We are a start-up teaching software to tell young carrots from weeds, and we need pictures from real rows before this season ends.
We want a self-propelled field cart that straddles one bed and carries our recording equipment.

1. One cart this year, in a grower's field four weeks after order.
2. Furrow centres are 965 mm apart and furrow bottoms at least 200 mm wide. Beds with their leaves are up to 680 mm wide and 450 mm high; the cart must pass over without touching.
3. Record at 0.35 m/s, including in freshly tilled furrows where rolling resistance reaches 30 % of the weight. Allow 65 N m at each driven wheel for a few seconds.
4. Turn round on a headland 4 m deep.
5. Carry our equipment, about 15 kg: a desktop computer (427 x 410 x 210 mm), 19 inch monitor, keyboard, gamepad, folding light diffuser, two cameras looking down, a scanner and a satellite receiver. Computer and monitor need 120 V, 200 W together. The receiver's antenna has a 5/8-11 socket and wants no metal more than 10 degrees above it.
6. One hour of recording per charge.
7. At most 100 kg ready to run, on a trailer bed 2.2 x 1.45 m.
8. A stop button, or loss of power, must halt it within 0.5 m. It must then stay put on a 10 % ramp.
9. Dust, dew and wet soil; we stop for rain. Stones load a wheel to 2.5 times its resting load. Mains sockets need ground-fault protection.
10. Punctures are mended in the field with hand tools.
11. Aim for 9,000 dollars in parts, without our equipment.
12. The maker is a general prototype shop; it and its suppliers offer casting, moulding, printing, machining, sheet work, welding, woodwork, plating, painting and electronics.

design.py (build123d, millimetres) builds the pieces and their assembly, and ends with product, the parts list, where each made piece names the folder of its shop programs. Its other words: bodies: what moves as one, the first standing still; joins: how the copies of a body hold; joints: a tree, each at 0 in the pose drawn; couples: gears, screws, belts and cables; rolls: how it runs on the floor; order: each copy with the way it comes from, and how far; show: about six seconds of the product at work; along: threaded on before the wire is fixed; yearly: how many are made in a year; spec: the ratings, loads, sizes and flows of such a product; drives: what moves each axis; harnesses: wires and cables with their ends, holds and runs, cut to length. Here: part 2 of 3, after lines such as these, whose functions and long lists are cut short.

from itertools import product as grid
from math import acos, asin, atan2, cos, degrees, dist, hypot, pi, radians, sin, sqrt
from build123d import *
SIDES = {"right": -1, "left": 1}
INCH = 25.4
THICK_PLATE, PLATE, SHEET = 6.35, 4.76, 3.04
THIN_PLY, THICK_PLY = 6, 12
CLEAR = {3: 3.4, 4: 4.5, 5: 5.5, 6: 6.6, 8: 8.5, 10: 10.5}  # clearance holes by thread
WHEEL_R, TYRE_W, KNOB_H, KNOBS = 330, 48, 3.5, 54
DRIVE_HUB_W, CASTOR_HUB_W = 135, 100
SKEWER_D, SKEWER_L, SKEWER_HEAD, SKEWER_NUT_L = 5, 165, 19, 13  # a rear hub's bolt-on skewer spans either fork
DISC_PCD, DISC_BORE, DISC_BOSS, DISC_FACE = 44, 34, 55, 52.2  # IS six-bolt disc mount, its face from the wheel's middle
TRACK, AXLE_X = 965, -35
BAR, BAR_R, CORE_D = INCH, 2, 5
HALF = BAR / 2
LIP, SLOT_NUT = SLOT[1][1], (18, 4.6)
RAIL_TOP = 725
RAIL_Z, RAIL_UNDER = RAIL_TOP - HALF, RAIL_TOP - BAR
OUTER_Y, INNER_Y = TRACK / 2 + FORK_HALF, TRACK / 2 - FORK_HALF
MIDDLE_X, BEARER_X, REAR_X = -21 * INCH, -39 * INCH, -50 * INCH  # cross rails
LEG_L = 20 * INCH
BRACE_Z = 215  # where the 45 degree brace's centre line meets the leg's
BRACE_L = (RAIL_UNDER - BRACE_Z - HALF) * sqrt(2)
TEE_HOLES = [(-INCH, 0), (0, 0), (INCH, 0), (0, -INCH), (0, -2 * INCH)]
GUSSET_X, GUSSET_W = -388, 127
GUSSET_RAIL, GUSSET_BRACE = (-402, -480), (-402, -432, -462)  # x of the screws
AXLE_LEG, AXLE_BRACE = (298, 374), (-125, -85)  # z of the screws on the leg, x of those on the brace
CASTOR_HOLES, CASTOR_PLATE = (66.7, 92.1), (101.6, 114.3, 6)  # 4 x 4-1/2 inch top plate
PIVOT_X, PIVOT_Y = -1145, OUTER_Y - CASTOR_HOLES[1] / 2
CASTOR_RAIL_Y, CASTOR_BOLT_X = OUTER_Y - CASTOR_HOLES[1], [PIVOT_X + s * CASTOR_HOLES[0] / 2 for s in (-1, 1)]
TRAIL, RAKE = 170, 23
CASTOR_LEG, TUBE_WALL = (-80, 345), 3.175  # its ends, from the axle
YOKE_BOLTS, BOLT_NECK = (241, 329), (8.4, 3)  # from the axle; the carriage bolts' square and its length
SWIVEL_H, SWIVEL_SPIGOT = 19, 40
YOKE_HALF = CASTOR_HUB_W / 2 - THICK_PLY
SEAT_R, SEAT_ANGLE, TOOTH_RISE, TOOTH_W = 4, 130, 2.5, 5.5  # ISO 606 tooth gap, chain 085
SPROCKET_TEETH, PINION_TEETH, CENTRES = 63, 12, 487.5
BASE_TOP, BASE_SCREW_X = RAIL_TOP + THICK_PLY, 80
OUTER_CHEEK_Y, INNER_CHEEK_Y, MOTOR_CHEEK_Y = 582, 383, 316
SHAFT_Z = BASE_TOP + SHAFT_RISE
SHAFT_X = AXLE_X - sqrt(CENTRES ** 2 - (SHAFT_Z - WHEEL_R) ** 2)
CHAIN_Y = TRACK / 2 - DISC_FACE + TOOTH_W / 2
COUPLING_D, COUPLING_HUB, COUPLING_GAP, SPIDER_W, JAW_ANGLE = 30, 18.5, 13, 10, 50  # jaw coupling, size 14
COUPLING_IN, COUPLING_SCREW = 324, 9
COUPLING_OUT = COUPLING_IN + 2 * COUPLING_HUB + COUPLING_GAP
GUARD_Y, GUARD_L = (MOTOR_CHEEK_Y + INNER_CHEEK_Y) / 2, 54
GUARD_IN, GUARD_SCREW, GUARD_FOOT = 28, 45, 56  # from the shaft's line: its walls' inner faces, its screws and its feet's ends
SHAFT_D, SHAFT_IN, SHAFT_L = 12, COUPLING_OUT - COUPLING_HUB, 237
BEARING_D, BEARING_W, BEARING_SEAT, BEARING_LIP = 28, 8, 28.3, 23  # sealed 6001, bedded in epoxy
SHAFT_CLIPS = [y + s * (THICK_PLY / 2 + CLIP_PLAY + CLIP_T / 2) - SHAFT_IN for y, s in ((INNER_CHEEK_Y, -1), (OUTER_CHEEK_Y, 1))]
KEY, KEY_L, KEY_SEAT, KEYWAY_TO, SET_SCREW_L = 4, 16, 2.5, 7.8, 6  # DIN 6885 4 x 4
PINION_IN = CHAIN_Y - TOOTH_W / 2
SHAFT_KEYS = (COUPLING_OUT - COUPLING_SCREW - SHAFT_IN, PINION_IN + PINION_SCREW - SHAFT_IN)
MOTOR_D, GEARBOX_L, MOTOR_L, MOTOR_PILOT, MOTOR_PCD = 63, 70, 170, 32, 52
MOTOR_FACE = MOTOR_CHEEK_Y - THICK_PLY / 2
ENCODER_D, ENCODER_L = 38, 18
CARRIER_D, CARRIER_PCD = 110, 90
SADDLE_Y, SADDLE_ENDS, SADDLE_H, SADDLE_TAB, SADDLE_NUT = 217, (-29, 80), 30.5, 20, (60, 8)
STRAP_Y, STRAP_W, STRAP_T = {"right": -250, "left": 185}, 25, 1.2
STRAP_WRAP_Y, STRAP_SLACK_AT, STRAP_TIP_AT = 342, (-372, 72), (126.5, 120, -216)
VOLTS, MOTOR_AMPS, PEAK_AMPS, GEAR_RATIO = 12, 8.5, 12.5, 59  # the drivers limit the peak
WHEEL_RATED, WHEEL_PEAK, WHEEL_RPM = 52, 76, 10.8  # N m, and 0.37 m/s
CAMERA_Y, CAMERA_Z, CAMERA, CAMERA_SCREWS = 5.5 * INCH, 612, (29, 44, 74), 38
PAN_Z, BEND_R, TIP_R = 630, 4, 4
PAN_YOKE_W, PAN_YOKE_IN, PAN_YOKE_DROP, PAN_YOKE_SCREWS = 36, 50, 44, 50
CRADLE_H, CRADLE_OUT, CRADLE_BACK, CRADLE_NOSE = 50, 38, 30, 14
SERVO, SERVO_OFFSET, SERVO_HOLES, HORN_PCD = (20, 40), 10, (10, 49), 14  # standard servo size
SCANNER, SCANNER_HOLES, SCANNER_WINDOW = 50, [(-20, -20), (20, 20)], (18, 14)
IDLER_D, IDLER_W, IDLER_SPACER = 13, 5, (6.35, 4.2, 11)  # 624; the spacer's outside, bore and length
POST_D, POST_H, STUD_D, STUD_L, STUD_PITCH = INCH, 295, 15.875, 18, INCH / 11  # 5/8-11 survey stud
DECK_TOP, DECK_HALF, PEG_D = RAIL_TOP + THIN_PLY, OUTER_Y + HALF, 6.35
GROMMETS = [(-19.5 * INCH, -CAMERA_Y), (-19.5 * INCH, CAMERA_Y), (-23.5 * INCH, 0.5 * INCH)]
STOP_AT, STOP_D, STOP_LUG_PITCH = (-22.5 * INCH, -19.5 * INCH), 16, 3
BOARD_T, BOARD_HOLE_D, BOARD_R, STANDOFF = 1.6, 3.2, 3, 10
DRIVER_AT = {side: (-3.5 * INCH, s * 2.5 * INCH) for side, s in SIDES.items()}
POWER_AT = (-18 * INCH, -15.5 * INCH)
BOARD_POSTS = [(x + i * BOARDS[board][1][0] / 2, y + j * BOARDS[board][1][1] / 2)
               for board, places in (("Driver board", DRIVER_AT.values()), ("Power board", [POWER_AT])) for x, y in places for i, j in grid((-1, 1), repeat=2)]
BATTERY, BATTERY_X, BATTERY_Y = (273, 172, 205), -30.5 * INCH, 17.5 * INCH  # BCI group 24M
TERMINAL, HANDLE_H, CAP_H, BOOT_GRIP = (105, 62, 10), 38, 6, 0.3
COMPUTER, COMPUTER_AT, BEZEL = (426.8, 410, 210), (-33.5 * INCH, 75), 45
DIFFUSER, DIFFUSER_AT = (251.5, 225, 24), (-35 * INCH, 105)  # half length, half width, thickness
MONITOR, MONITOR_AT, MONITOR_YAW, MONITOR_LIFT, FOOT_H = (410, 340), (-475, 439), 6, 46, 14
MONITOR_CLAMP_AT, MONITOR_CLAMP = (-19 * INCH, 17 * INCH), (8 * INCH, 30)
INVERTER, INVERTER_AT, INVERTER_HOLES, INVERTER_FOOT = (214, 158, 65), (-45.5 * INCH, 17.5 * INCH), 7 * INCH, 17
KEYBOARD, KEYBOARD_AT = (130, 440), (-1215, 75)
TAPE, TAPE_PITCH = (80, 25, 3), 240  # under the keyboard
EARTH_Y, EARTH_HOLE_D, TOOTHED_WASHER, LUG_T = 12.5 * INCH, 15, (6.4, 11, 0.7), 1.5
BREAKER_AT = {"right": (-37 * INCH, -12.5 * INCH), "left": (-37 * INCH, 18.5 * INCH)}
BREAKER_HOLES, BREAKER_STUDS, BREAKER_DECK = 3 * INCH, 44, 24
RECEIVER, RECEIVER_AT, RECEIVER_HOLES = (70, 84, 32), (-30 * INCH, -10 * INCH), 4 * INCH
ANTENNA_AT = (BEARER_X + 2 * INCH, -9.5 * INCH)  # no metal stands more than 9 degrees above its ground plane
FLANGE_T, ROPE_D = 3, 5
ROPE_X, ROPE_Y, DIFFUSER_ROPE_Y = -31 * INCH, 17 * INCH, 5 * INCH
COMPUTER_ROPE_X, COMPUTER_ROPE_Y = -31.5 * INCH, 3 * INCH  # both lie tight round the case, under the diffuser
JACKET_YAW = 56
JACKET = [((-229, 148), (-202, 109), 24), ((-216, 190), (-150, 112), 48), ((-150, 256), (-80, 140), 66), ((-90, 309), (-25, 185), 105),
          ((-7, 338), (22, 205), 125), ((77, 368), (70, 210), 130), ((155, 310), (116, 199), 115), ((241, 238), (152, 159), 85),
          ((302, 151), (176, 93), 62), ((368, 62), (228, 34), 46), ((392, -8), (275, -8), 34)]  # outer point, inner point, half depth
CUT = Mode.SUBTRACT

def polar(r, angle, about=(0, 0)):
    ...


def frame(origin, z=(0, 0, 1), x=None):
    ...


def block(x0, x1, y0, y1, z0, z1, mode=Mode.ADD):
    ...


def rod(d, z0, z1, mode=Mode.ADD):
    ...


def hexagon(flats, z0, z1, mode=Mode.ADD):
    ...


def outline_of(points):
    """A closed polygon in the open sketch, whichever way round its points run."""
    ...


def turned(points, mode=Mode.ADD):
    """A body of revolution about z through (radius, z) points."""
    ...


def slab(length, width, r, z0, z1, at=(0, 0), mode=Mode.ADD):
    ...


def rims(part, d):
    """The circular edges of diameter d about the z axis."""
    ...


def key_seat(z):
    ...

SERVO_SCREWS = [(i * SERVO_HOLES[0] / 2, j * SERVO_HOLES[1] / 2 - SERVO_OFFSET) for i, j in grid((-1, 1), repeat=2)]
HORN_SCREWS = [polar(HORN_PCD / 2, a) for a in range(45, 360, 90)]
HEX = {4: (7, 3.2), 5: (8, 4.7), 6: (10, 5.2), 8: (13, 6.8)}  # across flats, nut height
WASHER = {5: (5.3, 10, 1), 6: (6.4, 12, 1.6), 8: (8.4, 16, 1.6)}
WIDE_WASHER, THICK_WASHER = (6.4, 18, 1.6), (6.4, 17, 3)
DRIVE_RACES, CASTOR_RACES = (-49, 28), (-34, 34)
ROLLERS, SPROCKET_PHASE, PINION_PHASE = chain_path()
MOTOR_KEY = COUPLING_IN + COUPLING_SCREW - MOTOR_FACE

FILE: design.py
def make_gearbox_output():
    """Planet carriers and output shaft."""
    with BuildPart() as shaft:
        end = COUPLING_IN + COUPLING_HUB - MOTOR_FACE
        turned([(0, 7 - GEARBOX_L), (25, 7 - GEARBOX_L), (25, -20.05), (SHAFT_D / 2, -20.05), (SHAFT_D / 2, end - 0.6), (SHAFT_D / 2 - 0.6, end), (0, end)])
        key_seat(MOTOR_KEY)
    return shaft.part


def make_motor_can():
    """Can with its two magnets and the brush cap."""
    with BuildPart() as can:
        r = MOTOR_D / 2
        turned([(r - 3, -GEARBOX_L), (r, -GEARBOX_L), (r, 16 - MOTOR_L), (r - 0.6, 15.5 - MOTOR_L), (r, 15 - MOTOR_L), (r, 2 - MOTOR_L), (r - 2, -MOTOR_L), (4.03, -MOTOR_L),
                (4.03, 6 - MOTOR_L), (r - 3, 6 - MOTOR_L), (r - 3, 28 - MOTOR_L), (21, 28 - MOTOR_L), (21, -GEARBOX_L - 10), (r - 3, -GEARBOX_L - 10)])
    return can.part


def make_armature():
    with BuildPart() as rotor:
        rod(8, -MOTOR_L - 10, 6.5 - GEARBOX_L)
        rod(41, 28 - MOTOR_L, -GEARBOX_L - 10)
        rod(20, 6.05 - MOTOR_L, -GEARBOX_L - 0.05)
        with PolarLocations(18, 12):
            block(-4, 4, -1, 1, 28 - MOTOR_L, -GEARBOX_L - 10, CUT)
    return rotor.part


def make_encoder():
    back = -MOTOR_L - ENCODER_L
    with BuildPart() as encoder:
        rod(ENCODER_D, back, -MOTOR_L)
        fillet(rims(encoder, ENCODER_D).sort_by(Axis.Z)[0], 2)
        rod(28, back + 7, -MOTOR_L, CUT)
        block(-6.4, 6.4, -3.1, 3.1, back, back + 5.5, CUT)  # JST XH socket
    return encoder.part


# ---------------------------------------------------------------- bought: straps and ropes

STRAP_NOSE = (HALF - 0.5, DECK_TOP - 0.5, 0.75)  # x, z and radius of its turn over the deck's edge
STRAP_RUN = dist((SHAFT_X, SHAFT_Z), STRAP_NOSE[:2])
STRAP_SLOPE = degrees(asin((SHAFT_Z - STRAP_NOSE[1]) / STRAP_RUN) + asin((MOTOR_D / 2 - STRAP_NOSE[2]) / STRAP_RUN))
RATCHET_AT, SPOOL_H, SPOOL_R = 125, 20, 13


def wrapped(circles, grow):
    """The area inside a band drawn tight round circles (x, z, r), listed counter-clockwise."""
    points = []
    for a, b in zip(circles, [*circles[1:], circles[0]]):
        way = degrees(atan2(b[1] - a[1], b[0] - a[0]) - acos((a[2] - b[2]) / dist(a[:2], b[:2])))
        points.append((polar(a[2] + grow, way, a), polar(b[2] + grow, way, b)))
    with BuildSketch(Plane.XZ) as area:
        with BuildLine():
            for (p, q), (after, _) in zip(points, [*points[1:], points[0]]):
                TangentArc(q, after, tangent=Line(p, q) % 1)
        make_face()
    return area.sketch


def make_strap():
    """Over the motor, down through the deck, and round the front rail."""
    turns = [(SHAFT_X, SHAFT_Z, MOTOR_D / 2), (SHAFT_X - MOTOR_D / 2 + 3, RAIL_TOP + 1, 3), (-HALF + BAR_R, RAIL_UNDER + BAR_R, BAR_R), (HALF - BAR_R, RAIL_UNDER + BAR_R, BAR_R), STRAP_NOSE]
    with BuildPart() as strap:
        extrude(wrapped(turns, STRAP_T), STRAP_W / 2, both=True)
        extrude(wrapped(turns, 0), STRAP_W, both=True, mode=CUT)
    return strap.part


def make_ratchet():
    """Origin: on the strap, under the spool; x runs down the strap."""
    w = STRAP_W / 2 + 1
    with BuildPart() as ratchet:
        with BuildSketch(Plane.XZ):
            outline_of([(-55, 0), (45, 0), (45, 9), (10, 30), (-60, 44), (-66, 34), (-22, 20), (-55, 10)])
            with Locations((0, SPOOL_H)):
                Circle(18)
        extrude(amount=w + 4, both=True)
        block(-80, 80, -w, w, 2, 60, CUT)
        for x, z, d, long in ((0, SPOOL_H, 2 * SPOOL_R, w), (0, SPOOL_H, 12, w + 7), (-57, 37, 9, w)):
            with Locations(frame((x, 0, z), (0, 1, 0))):
                rod(d, -long, long)
    return ratchet.part


def webbing(points, sway=0):
    """A strap's end: once round the spool, then loose through (x, z) points; it drifts sideways by sway for each millimetre of x."""
    with BuildPart() as band:
        path, sections = Edge.make_spline([Vector(x, sway * max(x - points[0][0] - 45, 0), z) for x, z in points]), []
        for t in (k / 20 for k in range(21)):
            way = path % t
            with BuildSketch(Plane(path @ t, x_dir=(0, 1, 0), z_dir=(way.X, 0, way.Z))) as section:
                Rectangle(STRAP_W, STRAP_T)
            sections.append(section.sketch)
        loft(sections)
        with Locations(frame((0, 0, -SPOOL_R), (0, 1, 0))):
            rod(2 * (SPOOL_R + STRAP_T) + 0.2, -STRAP_W / 2 - 0.2, STRAP_W / 2 + 0.2)
            rod(2 * SPOOL_R, -STRAP_W, STRAP_W, CUT)
    return band.part


def make_long_strap_tail():
    """Origin: the top of the ratchet's spool."""
    return webbing([(-4, 0.6), (20, 0), (60, -12), (105, -36), (124, -80), (122, -180), (124, -300)])


def make_short_strap_tail():
    return webbing([(-4, 0.6), (12, 0.6), (28, 0), (45, -3), (75, -20), (108, -48), (124, -90), (126, -160), (130, -240)], 1.4)


def make_strap_tip():
    """The steel clip that is crimped on the short tail's end; it shares that tail's origin."""
    with BuildPart() as clip:
        with Locations(STRAP_TIP_AT):
            Box(5, STRAP_W + 6, 20)
        fillet(clip.edges().filter_by(Axis.Z), 1.5)
        add(make_short_strap_tail(), mode=CUT)
    return clip.part


def strap_loop(length, width, shapes):
    """Slack webbing that stands on its edge in loops, all gathered at the -x end."""
    with BuildPart() as coil:
        for k, share in enumerate(shapes):
            with BuildSketch():
                with Locations(((share - 1) * length / 2 + 0.6 * k * STRAP_T, 0)):
                    for inset, mode in ((0, Mode.ADD), (2 * STRAP_T, CUT)):
                        RectangleRounded(share * length - inset, share * width - inset, 0.47 * share * min(length, width) - inset / 2, mode=mode)
            extrude(amount=STRAP_W)
    return coil.part


def make_strap_coil():
    return strap_loop(170, 215, (1, 0.85))


def make_strap_slack():
    return strap_loop(190, 120, (1, 0.8, 0.55))


def make_strap_wrap():
    """Slack of the left strap, taken once round the front rail."""
    with BuildPart() as wrap:
        with BuildSketch(Plane.XZ):
            RectangleRounded(BAR + 2 * STRAP_T, BAR + 2 * STRAP_T, BAR_R + STRAP_T)
            RectangleRounded(BAR, BAR, BAR_R, mode=CUT)
        extrude(amount=STRAP_W / 2, both=True)
    return wrap.part


def rope(span, high, under=(), over=(), knot=None, tails=()):
    """A lashing over a load that is so high, down through two holes and back under the deck.
    under, over: further turns (x, z) below and on top; knot: its x and z, if it isn't on top; tails: where its loose ends (x, y) lie."""
    top, low = high + ROPE_D / 2, -THIN_PLY - ROPE_D / 2
    x, z = knot or (span / 5, top + ROPE_D - 1)
    with BuildPart() as lashing:
        with BuildSketch(Plane.XZ, mode=Mode.PRIVATE) as loop:
            outline_of([(span / 2, top), *over, (-span / 2, top), (-span / 2, low), *under, (span / 2, low)])
            fillet(loop.vertices(), ROPE_D - 2)
        with BuildSketch(Plane((span / 2, 0, high / 2))):
            Circle(ROPE_D / 2)
        sweep(path=loop.sketch.wire())
        with Locations((x, 0, z)):
            Sphere(ROPE_D + 1.5)
        for way in (Vector(*tip, top) - Vector(x, 0, z) for tip in tails):
            with Locations(Plane((x, 0, z), z_dir=way)):
                rod(ROPE_D, 0, way.length)
    return lashing.part


def round_bearer(middle):
    return [(BEARER_X - middle + s * HALF, -THIN_PLY - BAR - ROPE_D / 2) for s in (-1, 1)]


def make_long_rope():
    return rope(11 * INCH, BATTERY[2])


def make_cross_rope():
    return rope(7 * INCH, BATTERY[2] + CAP_H, [(s * INCH, -THIN_PLY - 1.5 * ROPE_D) for s in (-1, 1)])


def make_computer_rope():
    """It passes over the cross rope on the cover."""
    length, _, high = COMPUTER
    hump = [(COMPUTER_ROPE_X - COMPUTER_AT[0] + s * INCH, high + 1.5 * ROPE_D) for s in (1, -1)]
    return rope(length + ROPE_D, high, round_bearer(COMPUTER_AT[0]), hump, (-length / 2 - ROPE_D - 1.5, 0.8 * high))


def make_computer_cross_rope():
    _, width, high = COMPUTER
    return rope(width + ROPE_D, high, knot=(width / 2 + ROPE_D + 1.5, 0.8 * high))


def make_diffuser_rope():
    return rope(20 * INCH, COMPUTER[2] + DIFFUSER[2], round_bearer(DIFFUSER_AT[0]), tails=[(20, -220), (75, 68)])


# ---------------------------------------------------------------- bought: equipment

def stud(d):
    """A terminal stud with its nut, which stands off by the thickness of a ring lug."""
    with BuildPart() as terminal:
        rod(d, 0, 2 * d)
        hexagon(HEX[d][0], LUG_T, LUG_T + HEX[d][1])
    return terminal.part


def boot(d, across, skirt=0):
    """A rubber cap that is pushed onto a live stud; its hood covers the ring lug toward +x"""
    with BuildPart() as cap:
        rod(across, -skirt, 2 * d + 2)
        fillet(cap.edges().group_by(Axis.Z)[-1], 2)
        block(0, 19, -7, 7, 0, 11)
        rod(across - 3, -skirt, LUG_T + HEX[d][1] + 0.3, CUT)
        block(0, 19, -5.5, 5.5, -skirt, LUG_T + HEX[d][1] + 0.3, CUT)
        block(d, 19, -5.5, 5.5, 0, 9.5, CUT)
        rod(d - BOOT_GRIP, 0, 2 * d, CUT)
    return cap.part


def make_battery_boot():
    return boot(8, 24, TERMINAL[2] - 1)


def make_stud_boot():
    return boot(6, 18)


def make_battery():
    """Its terminals lie toward +y."""
    length, width, high = BATTERY
    with BuildPart() as battery:
        slab(length - 6, width - 6, 6, 0, high - 28)
        slab(length, width, 8, high - 28, high)
        fillet(battery.edges().group_by(Axis.Z)[-1], 4)
        for x in (-1, 1):
            with Locations((x * TERMINAL[0], TERMINAL[1], high + TERMINAL[2])):
                rod(20, -TERMINAL[2], 0)
                add(stud(8))
            for y in (-45, 45):
                block(x * (length / 2 - 3), x * length / 2, y - 3, y + 3, 0, high - 28)
            slab(130, 28, 5, high, high + CAP_H, (0, x * 36))
        with BuildSketch(Plane.XZ):
            for inset, mode in ((0, Mode.ADD), (8, CUT)):
                with Locations((0, high - 30)):
                    RectangleRounded(length - 20 - 2 * inset, 2 * (HANDLE_H + 30 - inset), 60 - inset, mode=mode)
        extrude(amount=8, both=True)
    return battery.part


def make_breaker():
    with BuildPart() as breaker:
        slab(42, BREAKER_HOLES + 18, 6, 0, FLANGE_T)
        slab(42, 58, 3, FLANGE_T, BREAKER_DECK)
        slab(42, 20, 3, BREAKER_DECK, BREAKER_DECK + 12)
        slab(24, 6, 2, BREAKER_DECK + 12, BREAKER_DECK + 18, (6, 0))
        with Locations((-14, 0)):
            rod(8, BREAKER_DECK, BREAKER_DECK + 17)
        with Locations((0, 0, BREAKER_DECK)), GridLocations(0, BREAKER_STUDS, 1, 2):
            add(stud(6))
        with GridLocations(0, BREAKER_HOLES, 1, 2):
            Hole(CLEAR[6] / 2)
    return breaker.part


def make_stop_button():
    """Panel face at z = 0; two solder lugs for each contact at the bottom."""
    with BuildPart() as button:
        turned([(0, -30), (7, -30), (7, -14), (STOP_D / 2, -14), (STOP_D / 2, 0), (11, 0), (11, 10), (8, 10), (8, 14), (16, 16), (16, 27), (12, 31), (0, 32)])
        with GridLocations(0, STOP_LUG_PITCH, 1, 4):
            block(-1.4, 1.4, -0.25, 0.25, -36, -30)
    return button.part


def make_stop_button_nut():
    with BuildPart() as body:
        hexagon(19, 0, 4)
        Hole(STOP_D / 2)
    return body.part


SOCKET = {"USB-A": (13, 5.6, 12.5), "RJ45": (12.4, 11, 13.5), "D-sub 9": (19, 10, 6.5), "C13": (25.5, 17.5, 17.5), "micro USB": (8, 4, 6.5), "USB-B": (9, 8.5, 9.5)}
BACK = COMPUTER[1] / 2
PORTS = {"keyboard": ("USB-A", -104, 26), "video": ("D-sub 9", -70, 46), "scanner": ("USB-A", -30, 24), "right": ("USB-A", -2, 24), "left": ("USB-A", 26, 24)}
CARD_PORTS = {"right": ("RJ45", 130, 110), "left": ("RJ45", 130, 80)}
INLET, FRONT_PORT = ("C13", -168, 130), ("USB-A", -50, 30)


def socket(kind, at, out, row=(1, 0, 0)):
    w, h, deep = SOCKET[kind]
    with Locations(frame(at, out, row)):
        Box(w, h, 2 * deep, mode=CUT)
        block(2 - w / 2, w / 2 - 2, -0.5, 0.5, -deep, -1.5)  # its contacts


def make_computer_case():
    """A tower case on its side: front toward -y, sockets toward +y."""
    w, high = COMPUTER[0] / 2, COMPUTER[2] - 1
    with BuildPart() as case:
        block(-w, w, BEZEL - BACK, BACK, 0, high)
        block(1 - w, w - 1, BEZEL - BACK + 1, BACK - 1, 1, high, CUT)
        for x0, x1, z0, z1 in ((-118, 42, 12, 58), (-205, -128, 25, 165), (120, 140, 20, 130)):
            block(x0, x1, BACK - 2, BACK, z0, z1, CUT)
        with Locations(frame((-35, BACK, 130), (0, 1, 0))), GridLocations(10, 0, 9, 1):
            Box(5, 85, 4, mode=CUT)
        with Locations([(x, BACK, 75) for x in (70, 90, 110, 150, 170, 190)]):
            Box(12, 0.8, 100, mode=CUT)
        with Locations([frame((-w, y, z), (-1, 0, 0)) for y, z in grid((BEZEL - BACK + 55, BACK - 28), (25, high - 25))]):
            Cone(12, 9, 3, align=(Align.CENTER, Align.CENTER, Align.MIN))  # the tower's feet
        block(-w, 1 - w, BEZEL - BACK + 12, BEZEL - BACK + 22, 35, high - 35, CUT)  # air inlet
    return case.part


def make_computer_cover():
    with BuildPart() as cover:
        block(-COMPUTER[0] / 2, COMPUTER[0] / 2, BEZEL - BACK, BACK, COMPUTER[2] - 1, COMPUTER[2])
    return cover.part


def make_computer_bezel():
    w, high = COMPUTER[0] / 2, COMPUTER[2]
    with BuildPart() as bezel:
        block(-w, w, -BACK, BEZEL - BACK, 0, high)
        fillet(bezel.edges().group_by(Axis.Y)[0], 4)
        block(8 - w, w - 8, -BACK, BEZEL - BACK, 8, high - 8, CUT)
    return bezel.part


def make_computer_front():
    w, high, face = COMPUTER[0] / 2 - 8, COMPUTER[2] - 8, 1 - BACK
    with BuildPart() as front:
        block(-w, w, face, BEZEL - BACK, 8, high)
        block(2 - w, w - 2, face + 16, BEZEL - BACK, 10, high - 2, CUT)
        with Locations([(x, face, 122) for x in (-175, -130, -85)]):
            Box(42, 3, 148, mode=CUT)
        with Locations([(x, face, 105) for x in range(40, 190, 12)]):
            Box(5, 8, 150, mode=CUT)
        with Locations(frame((-15, face, 105), (0, 1, 0))):
            rod(22, 0, 2, CUT)
        socket(FRONT_PORT[0], (FRONT_PORT[1], face, FRONT_PORT[2]), (0, -1, 0))
    return front.part


def make_mainboard():
    """With its socket block, memory, processor cooler and the two-port camera card."""
    with BuildPart() as board:
        block(-120, 185, BACK - 246, BACK - 2, 8, 9.6)
        with Locations(list(grid((-110, 175), (BACK - 236, BACK - 45)))):
            rod(6, 1, 8)
        block(-117.5, 41.5, BACK - 30, BACK - 2, 9.6, 57.5)
        block(-117.5, 41.5, BACK - 2, BACK, 12.5, 57.5)
        block(-75, 15, 50, 140, 9.6, 70)
        with Locations([(x, 95, 50) for x in range(-70, 15, 8)]):
            Box(4, 90, 50, mode=CUT)
        for y in (0, 10):
            block(-100, 33, y, y + 4, 9.6, 42)
        block(122, 123.6, BACK - 150, BACK - 10, 9.6, 125)
        block(120.5, 139.5, BACK - 24, BACK, 20.5, 129.5)
        for kind, x, z in (*PORTS.values(), *CARD_PORTS.values()):
            socket(kind, (x, BACK, z), (0, 1, 0))
    return board.part


def make_computer_supply():
    with BuildPart() as supply:
        block(1 - COMPUTER[0] / 2, -125, BACK - 141, BACK - 1, 20, 170)
        block(-204.5, -128.5, BACK - 1, BACK, 25.5, 164.5)
        socket(INLET[0], (INLET[1], BACK, INLET[2]), (0, 1, 0))
        with Locations([(x, BACK, 68) for x in range(-196, -130, 10)]):
            Box(5, 6, 66, mode=CUT)
    return supply.part


def make_computer_drives():
    """The cage with the optical drive and the disk."""
    with BuildPart() as cage:
        block(-200, 60, BEZEL - BACK + 1, BEZEL - BACK + 3, 30, 190)
        block(-196, -154, BEZEL - BACK + 3, BEZEL - BACK + 175, 44, 190)
        block(20, 46, BEZEL - BACK + 3, BEZEL - BACK + 150, 70, 172)
    return cage.part


PANEL_Z, COLUMN_X, MONITOR_SEAM = MONITOR_LIFT + MONITOR[1] / 2, 88, -6
MONITOR_PORTS = {"mains": ("C13", -105), "video": ("D-sub 9", -62)}  # kind and y; they face down
MONITOR_PORT_X, MONITOR_PORT_Z = 20, MONITOR_LIFT + 105


def make_monitor_housing():
    """The screen looks toward -x; the back swells from the rim to the stand."""
    wide, high = MONITOR
    with BuildPart() as housing:
        with BuildSketch(Plane.YZ), Locations((0, PANEL_Z)):
            RectangleRounded(wide, high, 5)
        extrude(amount=MONITOR_SEAM)
        for x, inset, r in ((0, 8, 8), (22, 40, 30), (36, 105, 45)):
            with BuildSketch(Plane.YZ.offset(x)), Locations((0, PANEL_Z)):
                RectangleRounded(wide - inset * 1.4, high - inset * 1.2, r)
        loft()
        block(6, 40, -130, 130, MONITOR_LIFT, MONITOR_PORT_Z, CUT)
        with Locations([(22, y, MONITOR_LIFT + high - 20) for y in range(-140, 141, 10)]):
            Box(24, 4, 14, mode=CUT)
        for kind, y in MONITOR_PORTS.values():
            socket(kind, (MONITOR_PORT_X, y, MONITOR_PORT_Z), (0, 0, -1), (0, 1, 0))
    return housing.part


def make_monitor_bezel():
    wide, high = MONITOR
    with BuildPart() as bezel:
        with BuildSketch(Plane.YZ.offset(-22)), Locations((0, PANEL_Z)):
            RectangleRounded(wide, high, 5)
        extrude(amount=22 + MONITOR_SEAM)
        chamfer(bezel.edges().filter_by(Plane.YZ), 0.8)
        block(-22, -17, 16 - wide / 2, wide / 2 - 16, MONITOR_LIFT + 22, MONITOR_LIFT + high - 16, CUT)
    return bezel.part


def make_monitor_screen():
    with BuildPart() as screen:
        block(-19, -17, 16.5 - MONITOR[0] / 2, MONITOR[0] / 2 - 16.5, MONITOR_LIFT + 22.5, MONITOR_LIFT + MONITOR[1] - 16.5)
    return screen.part


def make_monitor_stand():
    with BuildPart() as stand:
        with BuildSketch(Plane.XZ) as side:
            outline_of([(COLUMN_X - 20, FOOT_H - 4), (COLUMN_X + 20, FOOT_H - 4), (COLUMN_X + 20, PANEL_Z + 42), (36, PANEL_Z + 42), (36, PANEL_Z - 35), (COLUMN_X - 20, PANEL_Z - 35)])
            fillet(side.vertices().group_by(Axis.Y)[-1].sort_by(Axis.X)[-1], 52)
        extrude(amount=40, both=True)
        fillet(stand.edges().filter_by(Plane.XZ).filter_by(lambda e: e.bounding_box().max.Z > PANEL_Z - 20 and e.center().X > 37), 12)
        slab(190, 180, 45, 0, FOOT_H, (COLUMN_X + 22 - 95, 0))
        with Locations(frame((COLUMN_X, 0, 85), (1, 0, 0))):
            rod(44, -30, 30, CUT)
        with Locations(frame((COLUMN_X - 32, 0, PANEL_Z - 10), (1, 0, 1), (0, 1, 0))):
            rod(36, 47, 53, CUT)  # the round recess on the column's shoulder
    return stand.part


INVERTER_Z = INVERTER_FOOT + INVERTER[2] / 2
INVERTER_OUTLETS, INVERTER_STUDS = {"computer": -58, "monitor": -18}, {"plus": 45, "minus": -30, "earth": -60}


def make_inverter():
    """Outlets on the rear end, battery and earth studs on the front one."""
    length, width, high = INVERTER
    with BuildPart() as case:
        block(-length / 2, length / 2, 4 - width / 2, width / 2 - 4, INVERTER_FOOT, INVERTER_FOOT + high)
        fillet(case.edges().filter_by(Axis.Y), 4)
        block(-75, -40, -10, 40, INVERTER_FOOT + high - 2, INVERTER_FOOT + high, CUT)
        for y in INVERTER_OUTLETS.values():
            socket("C13", (-length / 2, y, INVERTER_Z), (-1, 0, 0), (0, 0, 1))
        with Locations([(-length / 2, sum(INVERTER_OUTLETS.values()) / 2, INVERTER_Z + z) for z in (-7, 7)]):
            Box(3, 8, 11)  # test and reset buttons of the ground-fault interrupter
        for y in INVERTER_STUDS.values():
            block(length / 2, length / 2 + 20, y - 10, y + 10, INVERTER_Z - 10, INVERTER_Z)
            with Locations((length / 2 + 11, y, INVERTER_Z)):
                add(stud(6))
    return case.part


def make_inverter_side():
    """A finned side plate with its mounting flange."""
    length, width, high = INVERTER
    with BuildPart() as side:
        block(-length / 2, length / 2, width / 2 - 4, width / 2, 0, INVERTER_FOOT + high)
        block(-length / 2, length / 2, width / 2, INVERTER_HOLES / 2 + 9, 0, FLANGE_T)
        with Locations([(0, width / 2, z) for z in range(20, 80, 8)]):
            Box(length, 4, 4, mode=CUT)
        with Locations((-INVERTER_HOLES / 2, INVERTER_HOLES / 2), (INVERTER_HOLES / 2, INVERTER_HOLES / 2)):
            Hole(CLEAR[6] / 2)
    return side.part


def make_keyboard():
    with BuildPart() as keyboard:
        slab(*KEYBOARD, 8, 0, 16)
        for y, columns in ((62, 15), (-117, 3), (-179, 3)):
            with Locations((0, y, 19)), GridLocations(19, 19, 6, columns):
                Box(15, 15, 6)
    return keyboard.part


def make_gamepad():
    with BuildPart() as pad:
        with BuildSketch() as outline:
            RectangleRounded(62, 125, 26)
            for s in (-1, 1):
                with Locations((24, s * 52)):
                    SlotOverall(90, 40, rotation=s * 16)
            fillet(outline.vertices().filter_by(lambda v: v.X > 25 and abs(v.Y) < 36), 10)
        extrude(amount=40)
        fillet(pad.edges().filter_by(Plane.XY), 13)
        with Locations((12, -22), (12, 22)):
            rod(8, 38, 50)
            rod(19, 50, 55)
        with Locations((-6, 43)), PolarLocations(10, 4):
            rod(8, 35, 44)
        with Locations((-6, -43, 40)):
            Box(24, 8, 8)
            Box(8, 24, 8)
    return pad.part


def rope_dents():
    """Where the diffuser gives way to the computer's two ropes."""
    with Locations((COMPUTER_ROPE_X - DIFFUSER_AT[0], COMPUTER_ROPE_Y - DIFFUSER_AT[1])):
        Box(4 * DIFFUSER[0], ROPE_D + 1, 4 * ROPE_D + 1, mode=CUT)
        Box(ROPE_D + 1, 4 * DIFFUSER[1], 2 * ROPE_D + 1, mode=CUT)


def make_diffuser_hoop():
    """The folded light diffuser: its spring hoop, in a black hem."""
    a, b, high = DIFFUSER
    with BuildPart() as hoop:
        slab(2 * a, 2 * b, b - 25, 0, high - 3)
        fillet(hoop.edges().filter_by(Plane.XY), 6)
        slab(2 * a - 16, 2 * b - 16, b - 33, 0, high, mode=CUT)
        rope_dents()
    return hoop.part


def make_diffuser_cloth():
    a, b, high = DIFFUSER
    with BuildPart() as cloth:
        slab(2 * a - 16, 2 * b - 16, b - 33, 0, high)
        fillet(cloth.edges().group_by(Axis.Z)[-1], 2.5)
        rope_dents()
    return cloth.part


def make_jacket():
    """Thrown over the right battery; origin: the middle of that battery's underside."""
    along, across = Vector(*polar(1, JACKET_YAW)), Vector(*polar(1, JACKET_YAW - 90))
    with BuildPart() as jacket:
        sections = []
        for k, (outer, inner, depth) in enumerate(JACKET):
            a, b = (along * u + Vector(0, 0, z) for u, z in (outer, inner))
            folds = [polar(1 + 0.09 * cos(radians(5 * t + 35 * k)) + 0.05 * cos(radians(8 * t - 50 * k)), t) for t in range(0, 360, 12)]
            round_it = [(a + b) / 2 + (a - b) / 2 * p + across * (depth * q) for p, q in [*folds, folds[0]]]
            sections.append(Face(Wire([Edge.make_spline(round_it[n:n + 7], parameters=list(range(7))) for n in range(0, len(folds), 6)])))
        loft(sections)
        block(-BATTERY[0] / 2 - 7, BATTERY[0] / 2 + 7, -BATTERY[1] / 2 - 7, BATTERY[1] / 2 + 45, 0, BATTERY[2] + 30, CUT)
        block(-BATTERY[0] / 2, BATTERY[0] / 2, -9, 9, 0, BATTERY[2] + HANDLE_H, CUT)
        with Locations((COMPUTER_AT[0] - BATTERY_X, COMPUTER_AT[1] + BATTERY_Y)):
            Box(COMPUTER[0] + 2, COMPUTER[1] + 2, 2 * COMPUTER[2], mode=CUT)
        split(bisect_by=Plane.XY)
    return jacket.part


def make_camera():
    """Origin: the 1/4-20 hole in its foot; it looks down."""
    deep, wide, long = CAMERA
    with BuildPart() as camera:
        slab(deep, wide, 3, -long / 2, long / 2, (deep / 2, 0))
        with Locations((deep / 2, 0, -long / 2)):
            for d, z0, z1 in ((25.4, 0, -6), (32, -6, -18), (29, -18, -24), (34, -24, -42)):
                rod(d, z0, z1)
            rod(28, -38, -42, CUT)
        with Locations(frame((0, 0, 0), (1, 0, 0))):
            rod(6.35, 0, 7, CUT)
        socket("RJ45", (deep / 2, 0, long / 2), (0, 0, 1), (0, 1, 0))
    return camera.part


SERVO_EAR = PAN_YOKE_IN + SHEET


def make_servo_case():
    """Origin on the pan axis, as the yoke's."""
    w, h = SERVO[0] / 2, SERVO[1] / 2
    with BuildPart() as case:
        block(-w, w, CRADLE_OUT + 7, CRADLE_OUT + 44, -SERVO_OFFSET - h, h - SERVO_OFFSET)
        fillet(case.edges().filter_by(Axis.Y), 1.5)
        block(1 - w, w - 1, SERVO_EAR, SERVO_EAR + 2.5, -SERVO_OFFSET - h - 8, h + 8 - SERVO_OFFSET)
        with Locations([frame((x, SERVO_EAR, z), (0, 1, 0)) for x, z in SERVO_SCREWS]):
            rod(CLEAR[3], 0, 3, CUT)
        with Locations(frame((0, CRADLE_OUT, 0), (0, 1, 0))):
            rod(6.06, 0, 15.05, CUT)
    return case.part


def make_servo_horn():
    with BuildPart() as horn:
        turned([(0, 0), (10, 0), (10, 3), (4.5, 3), (4.5, 6.95), (3, 6.95), (3, 15), (0, 15)])
        with Locations(HORN_SCREWS):
            Hole(1.5)
    return horn.part


def make_scanner():
    """Origin: the middle of its foot; the beam turns about z."""
    with BuildPart() as scanner:
        slab(SCANNER, SCANNER, 4, 0, 41)
        turned([(0, 41), (22, 41), (22, 48), (20.5, 48), (19, 64), (20, 64), (20, 68), (18, 70), (0, 70)])
        with Locations(SCANNER_HOLES):
            rod(3, 0, 7, CUT)
        socket("micro USB", (0, 0, 0), (0, 0, -1))
    return scanner.part


RECEIVER_USB, RECEIVER_SMA = (-RECEIVER[0] / 2, 14, 20), (-RECEIVER[0] / 2 - 8, -18, 16)


def make_receiver():
    length, width, high = RECEIVER
    with BuildPart() as case:
        slab(length - 20, RECEIVER_HOLES + 18, 5, 0, FLANGE_T)
        slab(length, width, 4, 0, high)
        with GridLocations(0, RECEIVER_HOLES, 1, 2):
            Hole(CLEAR[6] / 2)
        socket("USB-B", RECEIVER_USB, (-1, 0, 0), (0, 1, 0))
        with Locations(frame(RECEIVER_SMA, (1, 0, 0))):
            rod(6.35, 0, 8)
    return case.part


ANTENNA_SOCKET = 38


def make_antenna():
    with BuildPart() as antenna:
        with BuildSketch(Plane.XZ):
            with BuildLine():
                Polyline((0, 55), (0, 22), (STUD_D / 2, 22), (STUD_D / 2, 0), (16, 0), (20, 18), (70, 22), (70, 32))
                RadiusArc((0, 55), (70, 32), 125)
            make_face()
        revolve(axis=Axis.Z)
        with Locations((0, -ANTENNA_SOCKET)):
            rod(6.35, 10, 22)
    return antenna.part

# ---------------------------------------------------------------- where each copy stands, in the order of assembly

# Screws that have no lock nut go in with medium threadlocker
UP, DOWN, FORE, AFT, LEFT, RIGHT = (0, 0, 1), (0, 0, -1), (1, 0, 0), (-1, 0, 0), (0, 1, 0), (0, -1, 0)
PLACES, SLOT_NUTS, BODIES, JOINS, JOINTS, COUPLES, DRIVES, ROLLING = {}, {}, {"frame": []}, [], [], [], [], []


def put(piece, *places):
    """Adds copies of a piece, and gives their names."""
    known = PLACES.setdefault(piece, [])
    known += places
    return [f"{piece}-{n + 1}" for n in range(len(known) - len(places), len(known))]


def unit(place, *pieces):
    return [name for piece in pieces for name in put(piece, place)]


def step(names, way=None, travel=40):
    return {"put": names, "from": list(way), "travel": travel} if way else {"put": names}


def group(name, steps, way, travel):
    return [{"group": name, "steps": steps}, step(["@" + name], way, travel)]


def names_in(steps):
    """The copies that these steps put, within their groups too."""
    return [name for one in steps for name in (one.get("put") or names_in(one["steps"])) if not name.startswith("@")]


def across(x, y, z, s=-1, turn=0):
    """A place whose z points across the cart, toward s, and whose x is raised by turn."""
    return frame((x, y, z), (0, s, 0), (cos(radians(turn)), 0, sin(radians(turn))))


def hinge(name, on, at, axis, copies, **more):
    BODIES[name] = copies
    JOINTS.append({"name": name, "type": "hinge", "on": on, "moves": name, "at": list(at), "axis": list(axis), **more})


def into_slots(host, points, out, along, grip, screw):
    """Screws through a plate of thickness grip into slot nuts, which lie under these points of the host's face."""
    SLOT_NUTS.setdefault(host, []).extend(put("Slot nut", *[frame(Vector(p) - Vector(out) * LIP, out, along) for p in points]))
    return step(put(screw, *[frame(Vector(p) + Vector(out) * grip, out) for p in points]), out, 25)


def nutted(points, z, out):
    """A wide washer on the wood and a lock nut, for each M6 bolt."""
    return [step(put("Wide washer", *[frame((*p, z), out) for p in points]), out),
            step(put("Lock nut M6", *[frame((*p, z + out[2] * WASHER[6][2]), out) for p in points]), out)]


def bolted_down(at, pattern):
    points = [(at[0] + x, at[1] + y) for x, y in pattern]
    return [step(put("Screw M6x20", *[Pos(*p, DECK_TOP + FLANGE_T) for p in points]), UP, 25), *nutted(points, RAIL_TOP, DOWN)]


def fork_side(name, y, inward):
    """A leg and its brace, joined by the axle plate, and the gusset that ties the brace to the rail."""
    face, out, slope = y + inward * HALF, (0, inward, 0), (-sqrt(0.5), 0, sqrt(0.5))
    screws = [into_slots(name + " leg", [(0, face, z) for z in AXLE_LEG], out, UP, THICK_PLATE, "Screw M6x14"),
              into_slots(name + " brace", [(x, face, BRACE_Z - x) for x in AXLE_BRACE], out, slope, THICK_PLATE, "Screw M6x14")]
    gusset = [step(put("Gusset", across(GUSSET_X, face + inward * PLATE / 2, RAIL_Z)), out, 20),
              into_slots("side" if abs(y) > TRACK / 2 else "fork", [(x, face, RAIL_Z) for x in GUSSET_RAIL], out, FORE, PLATE, "Screw M6x12"),
              into_slots(name + " brace", [(x, face, BRACE_Z - x) for x in GUSSET_BRACE], out, slope, PLATE, "Screw M6x12")]
    return [*group(name, [step(put("Leg", frame((0, y, RAIL_UNDER), FORE, DOWN))), step(SLOT_NUTS[name + " leg"], UP, LEG_L),
                          step(put("Brace", across(BRACE_Z - RAIL_UNDER, y, RAIL_UNDER, turn=-45)), AFT), step(SLOT_NUTS[name + " brace"], slope, BRACE_L),
                          step(put("Axle plate", across(AXLE_X, face + inward * THICK_PLATE / 2, WHEEL_R)), out), *screws], DOWN, 120), *gusset]


def tee(host, leg, centre, out):
    """A tee plate; its middle screw runs on through the rail into the core of the rail behind."""
    place = frame(Vector(centre) + Vector(out) * HALF, out, (-out[1], out[0], 0))
    holes = [(place * Pos(*at)).position for at in TEE_HOLES]
    return [step(put("Tee plate", place), out), step(put("Screw M6x45", place * Pos(0, 0, PLATE)), out, 60),
            into_slots(host, holes[0:3:2], out, (-out[1], out[0], 0), PLATE, "Screw M6x12"), into_slots(leg + " leg", holes[3:], out, UP, PLATE, "Screw M6x12")]


def bicycle_wheel(kind, place, races, *extras):
    """Gives the axle's name and the names of all that turns about it."""
    turning = unit(place, kind + " wheel", kind + " tyre", kind + " tube", *extras) + put(kind + " ball cage", *[place * Pos(0, 0, z) for z in races])
    return put(kind + " axle", place), turning


def skewer(hub, half, s):
    """Clamps a hub between two faces that lie half to each side of it; the head is outboard."""
    x, y, z = hub.position
    return [step(put("Skewer", across(x, y + s * half, z, s)), (0, s, 0), SKEWER_L + 5), step(put("Skewer nut", across(x, y - s * half, z, -s)), (0, -s, 0))]


def front_wheel(side, s):
    """To change a tyre, open the chain's link and draw the skewer: the wheel then drops out of its slots."""
    hub, out, inward = across(AXLE_X, s * TRACK / 2, WHEEL_R, s, SPROCKET_PHASE), (0, s, 0), (0, -s, 0)
    inner_tee, outer_tee = tee("front", side + " inner", (0, s * INNER_Y, RAIL_Z), FORE), tee("side", side + " outer", (0, s * OUTER_Y, RAIL_Z), out)
    fixed, turning = bicycle_wheel("Drive", hub, DRIVE_RACES, "Freewheel", "Spoke guard", *["Reflector"] * (side == "left"))
    layer = lambda z: hub * Pos(0, 0, z - DISC_FACE)
    six = lambda circle, z, flip: [layer(z) * Pos(*polar(circle / 2, a)) * Rot(flip, 0, 0) for a in range(0, 360, 60)]
    sprocket = [step(put("Sprocket carrier", layer(-SHEET))), step(put("Wheel sprocket", layer(0)), out),
                step(put("Sprocket screw", *six(CARRIER_PCD, -SHEET, 180)), inward), step(put("Lock nut M5", *six(CARRIER_PCD, TOOTH_W, 0)), out)]
    screws = put("Screw M5x10", *six(DISC_PCD, -SHEET, 180))
    hinge(side + " wheel", "frame", hub.position, LEFT, turning + names_in(sprocket) + screws)
    ROLLING.append([side + " wheel", turning[1]])
    return [*fork_side(side + " inner", s * INNER_Y, s), *inner_tee, *fork_side(side + " outer", s * OUTER_Y, -s), *outer_tee,
            *group(side + " wheel", [step(fixed + turning), *group(side + " sprocket", sprocket, inward, 40), step(screws, inward)], DOWN, 500),
            *skewer(hub, DRIVE_HUB_W / 2 + THICK_PLATE, s)]


def castor_leg(name, leg, out):
    """A tube with its sleeves and plugs, which goes over the yoke's two bolts."""
    along, face = Vector(sin(radians(RAKE)), 0, cos(radians(RAKE))), CASTOR_HUB_W / 2 + BAR
    tube = put("Castor leg", leg * Pos(0, 0, face - HALF))
    sleeves = put("Crush sleeve", *[leg * Pos(x, 0, CASTOR_HUB_W / 2 + TUBE_WALL) for x in (0, *YOKE_BOLTS)])
    plugs = put("Tube plug", *[leg * frame((x, 0, face - HALF), way) for x, way in zip(CASTOR_LEG, (AFT, FORE))])
    JOINS.extend([[one, *tube, "glue"] for one in sleeves] + [[one, *tube, "press"] for one in plugs])
    return [*group(name, [step(tube), step(sleeves, along, CASTOR_LEG[1] + BAR), step(plugs[:1], -along, 15), step(plugs[1:], along, 15)], out, 50),
            step(put("Washer M8", *[leg * Pos(x, 0, face) for x in YOKE_BOLTS]), out), step(put("Lock nut M8", *[leg * Pos(x, 0, face + WASHER[8][2]) for x in YOKE_BOLTS]), out)]


def castor(side, s):
    """Only the carriage bolts' domes face the tyre. To change it, draw the skewer and take the outer leg off its two bolts."""
    y, top = s * PIVOT_Y, Pos(PIVOT_X, s * PIVOT_Y, RAIL_UNDER)
    swivel, crown = unit(top, "Castor plate", "Castor swivel"), put("Yoke crown", top * Pos(0, 0, -SWIVEL_H - PLATE))
    cheeks = put("Yoke cheek", *[top * across(0, t * (YOKE_HALF - PLATE / 2), -SWIVEL_H) for t in (-1, 1)])
    JOINS.extend([*crown, other, "weld"] for other in (swivel[1], *cheeks))  # 4 mm MIG fillets, laid before the races are greased
    hub, through = across(PIVOT_X - TRAIL, y, WHEEL_R), [(x, s * CASTOR_RAIL_Y) for x in CASTOR_BOLT_X]
    fixed, turning = bicycle_wheel("Castor", hub, CASTOR_RACES)
    grip, corners = CASTOR_PLATE[2] + THICK_WASHER[2], grid(CASTOR_BOLT_X, (s * OUTER_Y, s * CASTOR_RAIL_Y))
    steps = [*group(side + " castor head", [step(crown), step(cheeks, DOWN), step(swivel, UP)], DOWN, 40),
             step(put("Thick washer", *[frame((*p, RAIL_UNDER - CASTOR_PLATE[2]), DOWN) for p in corners]), DOWN, 8),
             into_slots("side", [(x, s * OUTER_Y, RAIL_UNDER) for x in CASTOR_BOLT_X], DOWN, FORE, grip, "Screw M6x16"),
             step(put("Bolt M6x55", *[frame((*p, RAIL_UNDER - grip), DOWN) for p in through]), DOWN, 60),
             step(put("Deck spacer", *[Pos(*p, RAIL_TOP) for p in through]), UP), *nutted(through, DECK_TOP, UP)]
    bolts, legs = [], {}
    for name, t in (("inner", -s), ("outer", s)):
        leg, out = across(PIVOT_X - TRAIL, y, WHEEL_R, t, 90 - RAKE), (0, t, 0)
        bolts += [{"put": put("Bolt M8x55", *[leg * Pos(x, 0, YOKE_HALF - PLATE) * Rot(180, 0, 0) for x in YOKE_BOLTS]), "path": [[0, -56 * t, 0], [TRAIL, 0, 0]]},
                  step(put("Castor spacer", leg * Pos(sum(YOKE_BOLTS) / 2, 0, YOKE_HALF + THICK_PLY / 2)), out, 60),
                  step(put("Spacer bush", *[leg * Pos(x, 0, YOKE_HALF) for x in YOKE_BOLTS]), out, 60)]
        legs[name] = castor_leg(f"{side} castor {name} leg", leg, out)
    wheel, clamp = {"put": fixed + turning, "path": [[0, 5 * s, 0], [-30, 0, 0], [0, -5 * s, 0], [-WHEEL_R, 0, 0]]}, skewer(hub, CASTOR_HUB_W / 2 + BAR, s)
    hinge(side + " castor", "frame", top.position, UP, swivel[1:] + crown + cheeks + fixed + names_in(bolts + legs["inner"] + legs["outer"] + clamp))
    hinge(side + " rear wheel", side + " castor", hub.position, LEFT, turning)
    ROLLING.append([side + " rear wheel", turning[1]])
    return [*steps, *bolts, *legs["inner"], wheel, *legs["outer"], *clamp]


def drive(side, s, sprocket):
    """Built on its shaft, which lines the bearing cheeks up while their glue sets; the coupling's spider takes what the motor is out of line.
    It lifts off after strap, chain and four screws. Its coupling has a guard, its chain none."""
    out, inward, radial = (0, s, 0), (0, -s, 0), (cos(radians(PINION_PHASE)), 0, sin(radians(PINION_PHASE)))
    line = lambda y: across(SHAFT_X, s * y, SHAFT_Z, s, PINION_PHASE)
    upright = lambda y, t=s: across(SHAFT_X, s * y, SHAFT_Z, t, 90 + 90 * t)
    on_key = lambda y, r: line(y) * frame((r, 0, 0), FORE, UP)
    keys_y = (SHAFT_IN + SHAFT_KEYS[1], SHAFT_IN + SHAFT_KEYS[0], MOTOR_FACE + MOTOR_KEY)
    keys = put("Key", *[on_key(y, SHAFT_D / 2 - KEY_SEAT) for y in keys_y])
    grubs = put("Set screw", *[on_key(y, SHAFT_D / 2 - KEY_SEAT + KEY + SET_SCREW_L) for y in keys_y])
    shaft, pinion = put("Jackshaft", line(SHAFT_IN)), put("Pinion", line(PINION_IN))
    coupling = put("Coupling hub", line(COUPLING_IN), line(COUPLING_OUT) * Rot(180, 0, 0)) + put("Coupling spider", line((COUPLING_IN + COUPLING_OUT) / 2))
    base, motor_cheek = put("Drive base", Pos(SHAFT_X, 0, RAIL_TOP) * Rot(0, 0, 90 - 90 * s)), put("Motor cheek", upright(MOTOR_CHEEK_Y))
    case, (output, rotor) = unit(upright(MOTOR_FACE), "Motor can", "Gearbox", "Encoder"), unit(line(MOTOR_FACE), "Gearbox output", "Armature")
    JOINS.append([*motor_cheek, *base, "glue"])
    cheeks, races = [], []
    for name, y, t in (("inner", INNER_CHEEK_Y, -s), ("outer", OUTER_CHEEK_Y, s)):
        cheek, rings = put("Bearing cheek", upright(y, t)), unit(upright(y, t) * Pos(0, 0, THICK_PLY / 2 - BEARING_W), "Bearing outer ring", "Bearing inner ring")
        JOINS.extend([[*cheek, *base, "glue"], [rings[0], *cheek, "glue"], [rings[1], *shaft, "glue"]])  # on the shaft, a retaining compound that a puller breaks
        cheeks += group(f"{side} {name} cheek", [step(cheek), step(rings, (0, t, 0))], (0, t, 0), 60)
        races.append(rings[1])
    clips = put("Circlip", *[line(SHAFT_IN + z) for z in SHAFT_CLIPS])
    heads = [upright(MOTOR_FACE + THICK_PLY) * Pos(*polar(MOTOR_PCD / 2, a)) for a in range(45, 360, 90)]
    motor = [step([*case, output, rotor]), step(motor_cheek, out, 50), step(put("Washer M5", *heads), out),
             step(put("Screw M5x20", *[at * Pos(0, 0, WASHER[5][2]) for at in heads]), out), step(keys[2:], radial, 8)]
    bolts = [(SHAFT_X + x, s * GUARD_Y) for x in (-GUARD_SCREW, GUARD_SCREW)]
    guard = [step(put("Coupling guard", Pos(SHAFT_X, s * GUARD_Y, BASE_TOP)), UP, 90),
             step(put("Screw M6x25", *[Pos(*p, BASE_TOP + SHEET) for p in bolts]), UP, 30), *nutted(bolts, RAIL_TOP, DOWN)]
    module = [step(shaft), step(keys[:1], radial, 10), step(pinion, out, 200), step(grubs[:1], radial, 15), *cheeks, {"put": clips, "in_place": "opened"},
              step(keys[1:2], radial, 10), step(coupling, inward), *group(side + " motor", motor, inward, 60), step(grubs[1:], radial, 15), step(base, DOWN), *guard]
    steps = group(side + " drive", module, UP, 80)
    feet = {host: [(SHAFT_X + x, s * y, RAIL_TOP) for x in (-BASE_SCREW_X, BASE_SCREW_X)] for host, y in (("fork", INNER_Y), ("side", OUTER_Y))}
    steps.append(step(put("Washer M6", *[Pos(x, y, BASE_TOP) for points in feet.values() for x, y, _ in points]), UP))
    steps += [into_slots(host, points, UP, FORE, THICK_PLY + WASHER[6][2], "Screw M6x20") for host, points in feet.items()]
    chain, at = put("Chain", Pos(0, s * CHAIN_Y, 0)), line(CHAIN_Y).position
    hinge(side + " jackshaft", "frame", at, LEFT, [*shaft, *pinion, *coupling, output, *keys, *grubs, *races, *clips])
    hinge(side + " armature", "frame", line(MOTOR_FACE - GEARBOX_L).position, LEFT, [rotor])
    COUPLES.extend([{"follows": side + " jackshaft", "drive": side + " wheel", "between": [*pinion, sprocket], "belt": chain[0], "ratio": SPROCKET_TEETH / PINION_TEETH},
                    {"follows": side + " armature", "drive": side + " jackshaft", "ratio": GEAR_RATIO, "between": [rotor, output], "unit": True}])
    DRIVES.append({"joint": side + " wheel", "by": [case[0], rotor], "rated": WHEEL_RATED, "peak": WHEEL_PEAK, "speed": 6 * WHEEL_RPM})
    return steps + [{"put": chain, "in_place": "threaded"}]


def cameras():
    steps, face = [], MIDDLE_X + HALF
    for y in (-CAMERA_Y, CAMERA_Y):
        steps += group(f"camera at {y:.0f}", [step(put("Camera plate", frame((face, y, RAIL_Z), FORE))), step(put("Camera", Pos(face + PLATE, y, CAMERA_Z)), FORE),
                                              step(put("Washer M6", frame((face, y, CAMERA_Z), AFT)), AFT),
                                              step(put("Camera screw", frame((face - WASHER[6][2], y, CAMERA_Z), AFT)), AFT)], DOWN, 60)
        steps.append(into_slots("middle", [(face, y + t * CAMERA_SCREWS / 2, RAIL_Z) for t in (-1, 1)], FORE, LEFT, PLATE, "Screw M6x12"))
    return steps


def pan_unit():
    axis = Pos(MIDDLE_X, 0, PAN_Z)
    idler = lambda y, s=-1: axis * across(0, -y, 0, s)
    yoke, servo = put("Pan yoke", axis), put("Servo case", axis) + put("Servo horn", axis * across(0, CRADLE_OUT, 0, 1))
    rings = unit(idler(CRADLE_OUT + IDLER_SPACER[2]), "Idler outer ring", "Idler inner ring")
    JOINS.append([rings[0], *yoke, "glue"])
    fixed = [step(yoke, DOWN), into_slots("middle", [(MIDDLE_X, t * PAN_YOKE_SCREWS / 2, RAIL_UNDER) for t in (-1, 1)], DOWN, LEFT, SHEET, "Screw M6x10"),
             step(servo, LEFT), step(put("Screw M3x6", *[axis * across(x, SERVO_EAR + 2.5, z, 1) for x, z in SERVO_SCREWS]), LEFT, 30), step(rings, RIGHT, 20)]
    moving = [step(put("Scanner cradle", axis), DOWN, 90), step(put("Screw M3x6", *[axis * across(x, CRADLE_OUT - SHEET, z) for x, z in HORN_SCREWS]), RIGHT, 15),
              step(put("Idler spacer", idler(CRADLE_OUT)), DOWN, 60), step(put("Screw M4x25", idler(CRADLE_OUT + IDLER_SPACER[2] + IDLER_W)), RIGHT, 30),
              step(put("Lock nut M4", idler(CRADLE_OUT - SHEET, 1)), LEFT, 15), step(put("Scanner", axis * frame((-CRADLE_BACK, 0, 0), FORE)), FORE, 80),
              step(put("Screw M3x8", *[axis * frame((-CRADLE_BACK - SHEET, y, z), AFT) for y, z in SCANNER_HOLES]), AFT, 20)]
    hinge("scanner pan", "frame", axis.position, LEFT, [servo[1], rings[1], *[name for one in moving for name in one["put"]]], range=[-45, 45])
    DRIVES.append({"joint": "scanner pan", "by": servo, "rated": 0.6, "peak": 1.8, "speed": 300})
    return fixed + moving


def on_deck(at, turn=0, lift=0):
    return Pos(*at, DECK_TOP + lift) * Rot(0, 0, turn)


def electrics():
    steps = [step(put("Grommet", *[Pos(*at, RAIL_TOP) for at in GROMMETS]), UP, 20),
             step(put("Stop button", on_deck(STOP_AT)), UP, 50), step(put("Stop button nut", frame((*STOP_AT, RAIL_TOP), DOWN)), DOWN),
             step(put("Standoff", *map(on_deck, BOARD_POSTS)), UP), step(put("Screw M3x10", *[frame((*at, RAIL_TOP), DOWN) for at in BOARD_POSTS]), DOWN, 20),
             step(put("Driver board", *[on_deck(at, 0, STANDOFF) for at in DRIVER_AT.values()]) + put("Power board", on_deck(POWER_AT, 0, STANDOFF)), UP),
             step(put("Screw M3x6", *[on_deck(at, 0, STANDOFF + BOARD_T) for at in BOARD_POSTS]), UP, 20)]
    for at in BREAKER_AT.values():
        steps += [step(put("Breaker", on_deck(at)), UP), *bolted_down(at, [(0, t * BREAKER_HOLES / 2) for t in (-1, 1)])]
    return [*steps, step(put("Inverter", on_deck(INVERTER_AT)) + put("Inverter side", on_deck(INVERTER_AT), on_deck(INVERTER_AT, 180)), UP),
            *bolted_down(INVERTER_AT, grid((-INVERTER_HOLES / 2, INVERTER_HOLES / 2), repeat=2)),
            step(put("Receiver", on_deck(RECEIVER_AT)), UP), *bolted_down(RECEIVER_AT, [(0, t * RECEIVER_HOLES / 2) for t in (-1, 1)])]


def mast():
    """The antenna's post stands on a tee plate under the bearer, and the deck steadies it."""
    y = ANTENNA_AT[1]
    return [step(put("Tee plate", frame((BEARER_X, y, RAIL_UNDER), DOWN, RIGHT)), DOWN),
            into_slots("bearer", [(BEARER_X, y + dy, RAIL_UNDER) for dy, _ in TEE_HOLES[:3]], DOWN, LEFT, PLATE, "Screw M6x12"),
            step(put("Antenna post", Pos(*ANTENNA_AT, RAIL_UNDER)), UP, 50), step(put("Screw M6x16", frame((*ANTENNA_AT, RAIL_UNDER - PLATE), DOWN)), DOWN, 25),
            step(put("Antenna", Pos(*ANTENNA_AT, RAIL_UNDER + POST_H) * Rot(0, 0, 45)), UP)]


EARTH_LUG_Z = RAIL_TOP + TOOTHED_WASHER[2] + HEX[6][1] + WASHER[6][2]


def earth_stud():
    """Bonds the frame to the inverter's earth; the toothed washer cuts through the anodising."""
    below = lambda z: frame((REAR_X, EARTH_Y, z), DOWN)
    stack = (("Toothed washer", RAIL_TOP), ("Nut M6", RAIL_TOP + TOOTHED_WASHER[2]), ("Washer M6", EARTH_LUG_Z - WASHER[6][2]), ("Lock nut M6", EARTH_LUG_Z + LUG_T))
    return [step(put("Washer M6", below(RAIL_UNDER)), DOWN), step(put("Earth bolt", below(RAIL_UNDER - WASHER[6][2])), DOWN, 55),
            *[step(put(piece, Pos(REAR_X, EARTH_Y, z) * Rot(0, 0, 30)), UP) for piece, z in stack]]


def lashing(piece, place, *held):
    name = put(piece, place)
    JOINS.extend([*name, other, "tie"] for other in held)
    return {"put": name, "in_place": "tied"}


def equipment():
    computer = unit(on_deck(COMPUTER_AT), "Computer cover", "Computer case", "Computer bezel", "Computer front", "Mainboard", "Computer supply", "Computer drives")
    diffuser = unit(on_deck(DIFFUSER_AT, 0, COMPUTER[2]), "Diffuser cloth", "Diffuser hoop")
    steps = [step(computer, UP), lashing("Computer cross rope", on_deck((COMPUTER_ROPE_X, COMPUTER_AT[1]), 90)), lashing("Computer rope", on_deck((COMPUTER_AT[0], COMPUTER_ROPE_Y))),
             step(diffuser, UP), lashing("Diffuser rope", on_deck((DIFFUSER_AT[0], DIFFUSER_ROPE_Y)))]
    JOINS.extend([[computer[1], "Deck-1", "rests"], [diffuser[0], computer[0], "rests"]])
    for s in SIDES.values():
        battery = put("Battery", on_deck((BATTERY_X, s * BATTERY_Y), 90 + 90 * s))
        steps += [step(battery, UP), lashing("Long rope", on_deck((BATTERY_X, s * ROPE_Y))), lashing("Cross rope", on_deck((ROPE_X, s * BATTERY_Y), 90))]
        JOINS.append([*battery, "Deck-1", "rests"])
    bolts = [(MONITOR_CLAMP_AT[0], MONITOR_CLAMP_AT[1] + t * MONITOR_CLAMP[0] / 2) for t in (-1, 1)]
    tapes = put("Keyboard tape", *[on_deck(KEYBOARD_AT) * Pos(0, t * TAPE_PITCH / 2) for t in (-1, 1)])
    JOINS.extend([name, other, "glue"] for name, other in grid(tapes, ("Deck-1", "Keyboard-1")))
    return [*steps, step(put("Monitor stand", on_deck(MONITOR_AT, MONITOR_YAW)), UP),
            step(put("Monitor clamp", on_deck(MONITOR_CLAMP_AT, 0, FOOT_H)), LEFT, 400),
            step(put("Wide washer", *[frame((*p, RAIL_TOP), DOWN) for p in bolts]), DOWN),
            step(put("Bolt M6x45", *[frame((*p, RAIL_TOP - WASHER[6][2]), DOWN) for p in bolts]), DOWN, 55), *nutted(bolts, DECK_TOP + FOOT_H + THICK_PLY, UP),
            step(unit(on_deck(MONITOR_AT, MONITOR_YAW), "Monitor housing", "Monitor bezel", "Monitor screen"), UP, 300),
            step(tapes, UP), step(put("Keyboard", on_deck(KEYBOARD_AT, 0, TAPE[2])), UP)]


def saddles():
    steps = []
    for side, s in SIDES.items():
        seat = lambda z: frame((SHAFT_X + SADDLE_NUT[0], s * SADDLE_Y, z), DOWN)
        steps += [*group(side + " saddle", [step(put("Motor saddle", across(SHAFT_X, s * SADDLE_Y, DECK_TOP))), step(put("Slot nut", seat(DECK_TOP + SADDLE_NUT[1])), LEFT, 20)], UP, 40),
                  step(put("Wide washer", seat(RAIL_TOP)), DOWN), step(put("Screw M6x20", seat(RAIL_TOP - WASHER[6][2])), DOWN)]
    return steps


def pole_at(s):
    return -s * TERMINAL[0], TERMINAL[1], BATTERY[2] + TERMINAL[2]


def breaker_stud_at(s):
    return 0, s * BREAKER_STUDS / 2, BREAKER_DECK


def inverter_stud_at(name):
    return INVERTER[0] / 2 + 11, INVERTER_STUDS[name], INVERTER_Z


BREAKER_LEADS = {(1, -1): FORE, (1, 1): FORE, (2, -1): RIGHT, (2, 1): AFT}  # by breaker and stud: the way its lead leaves
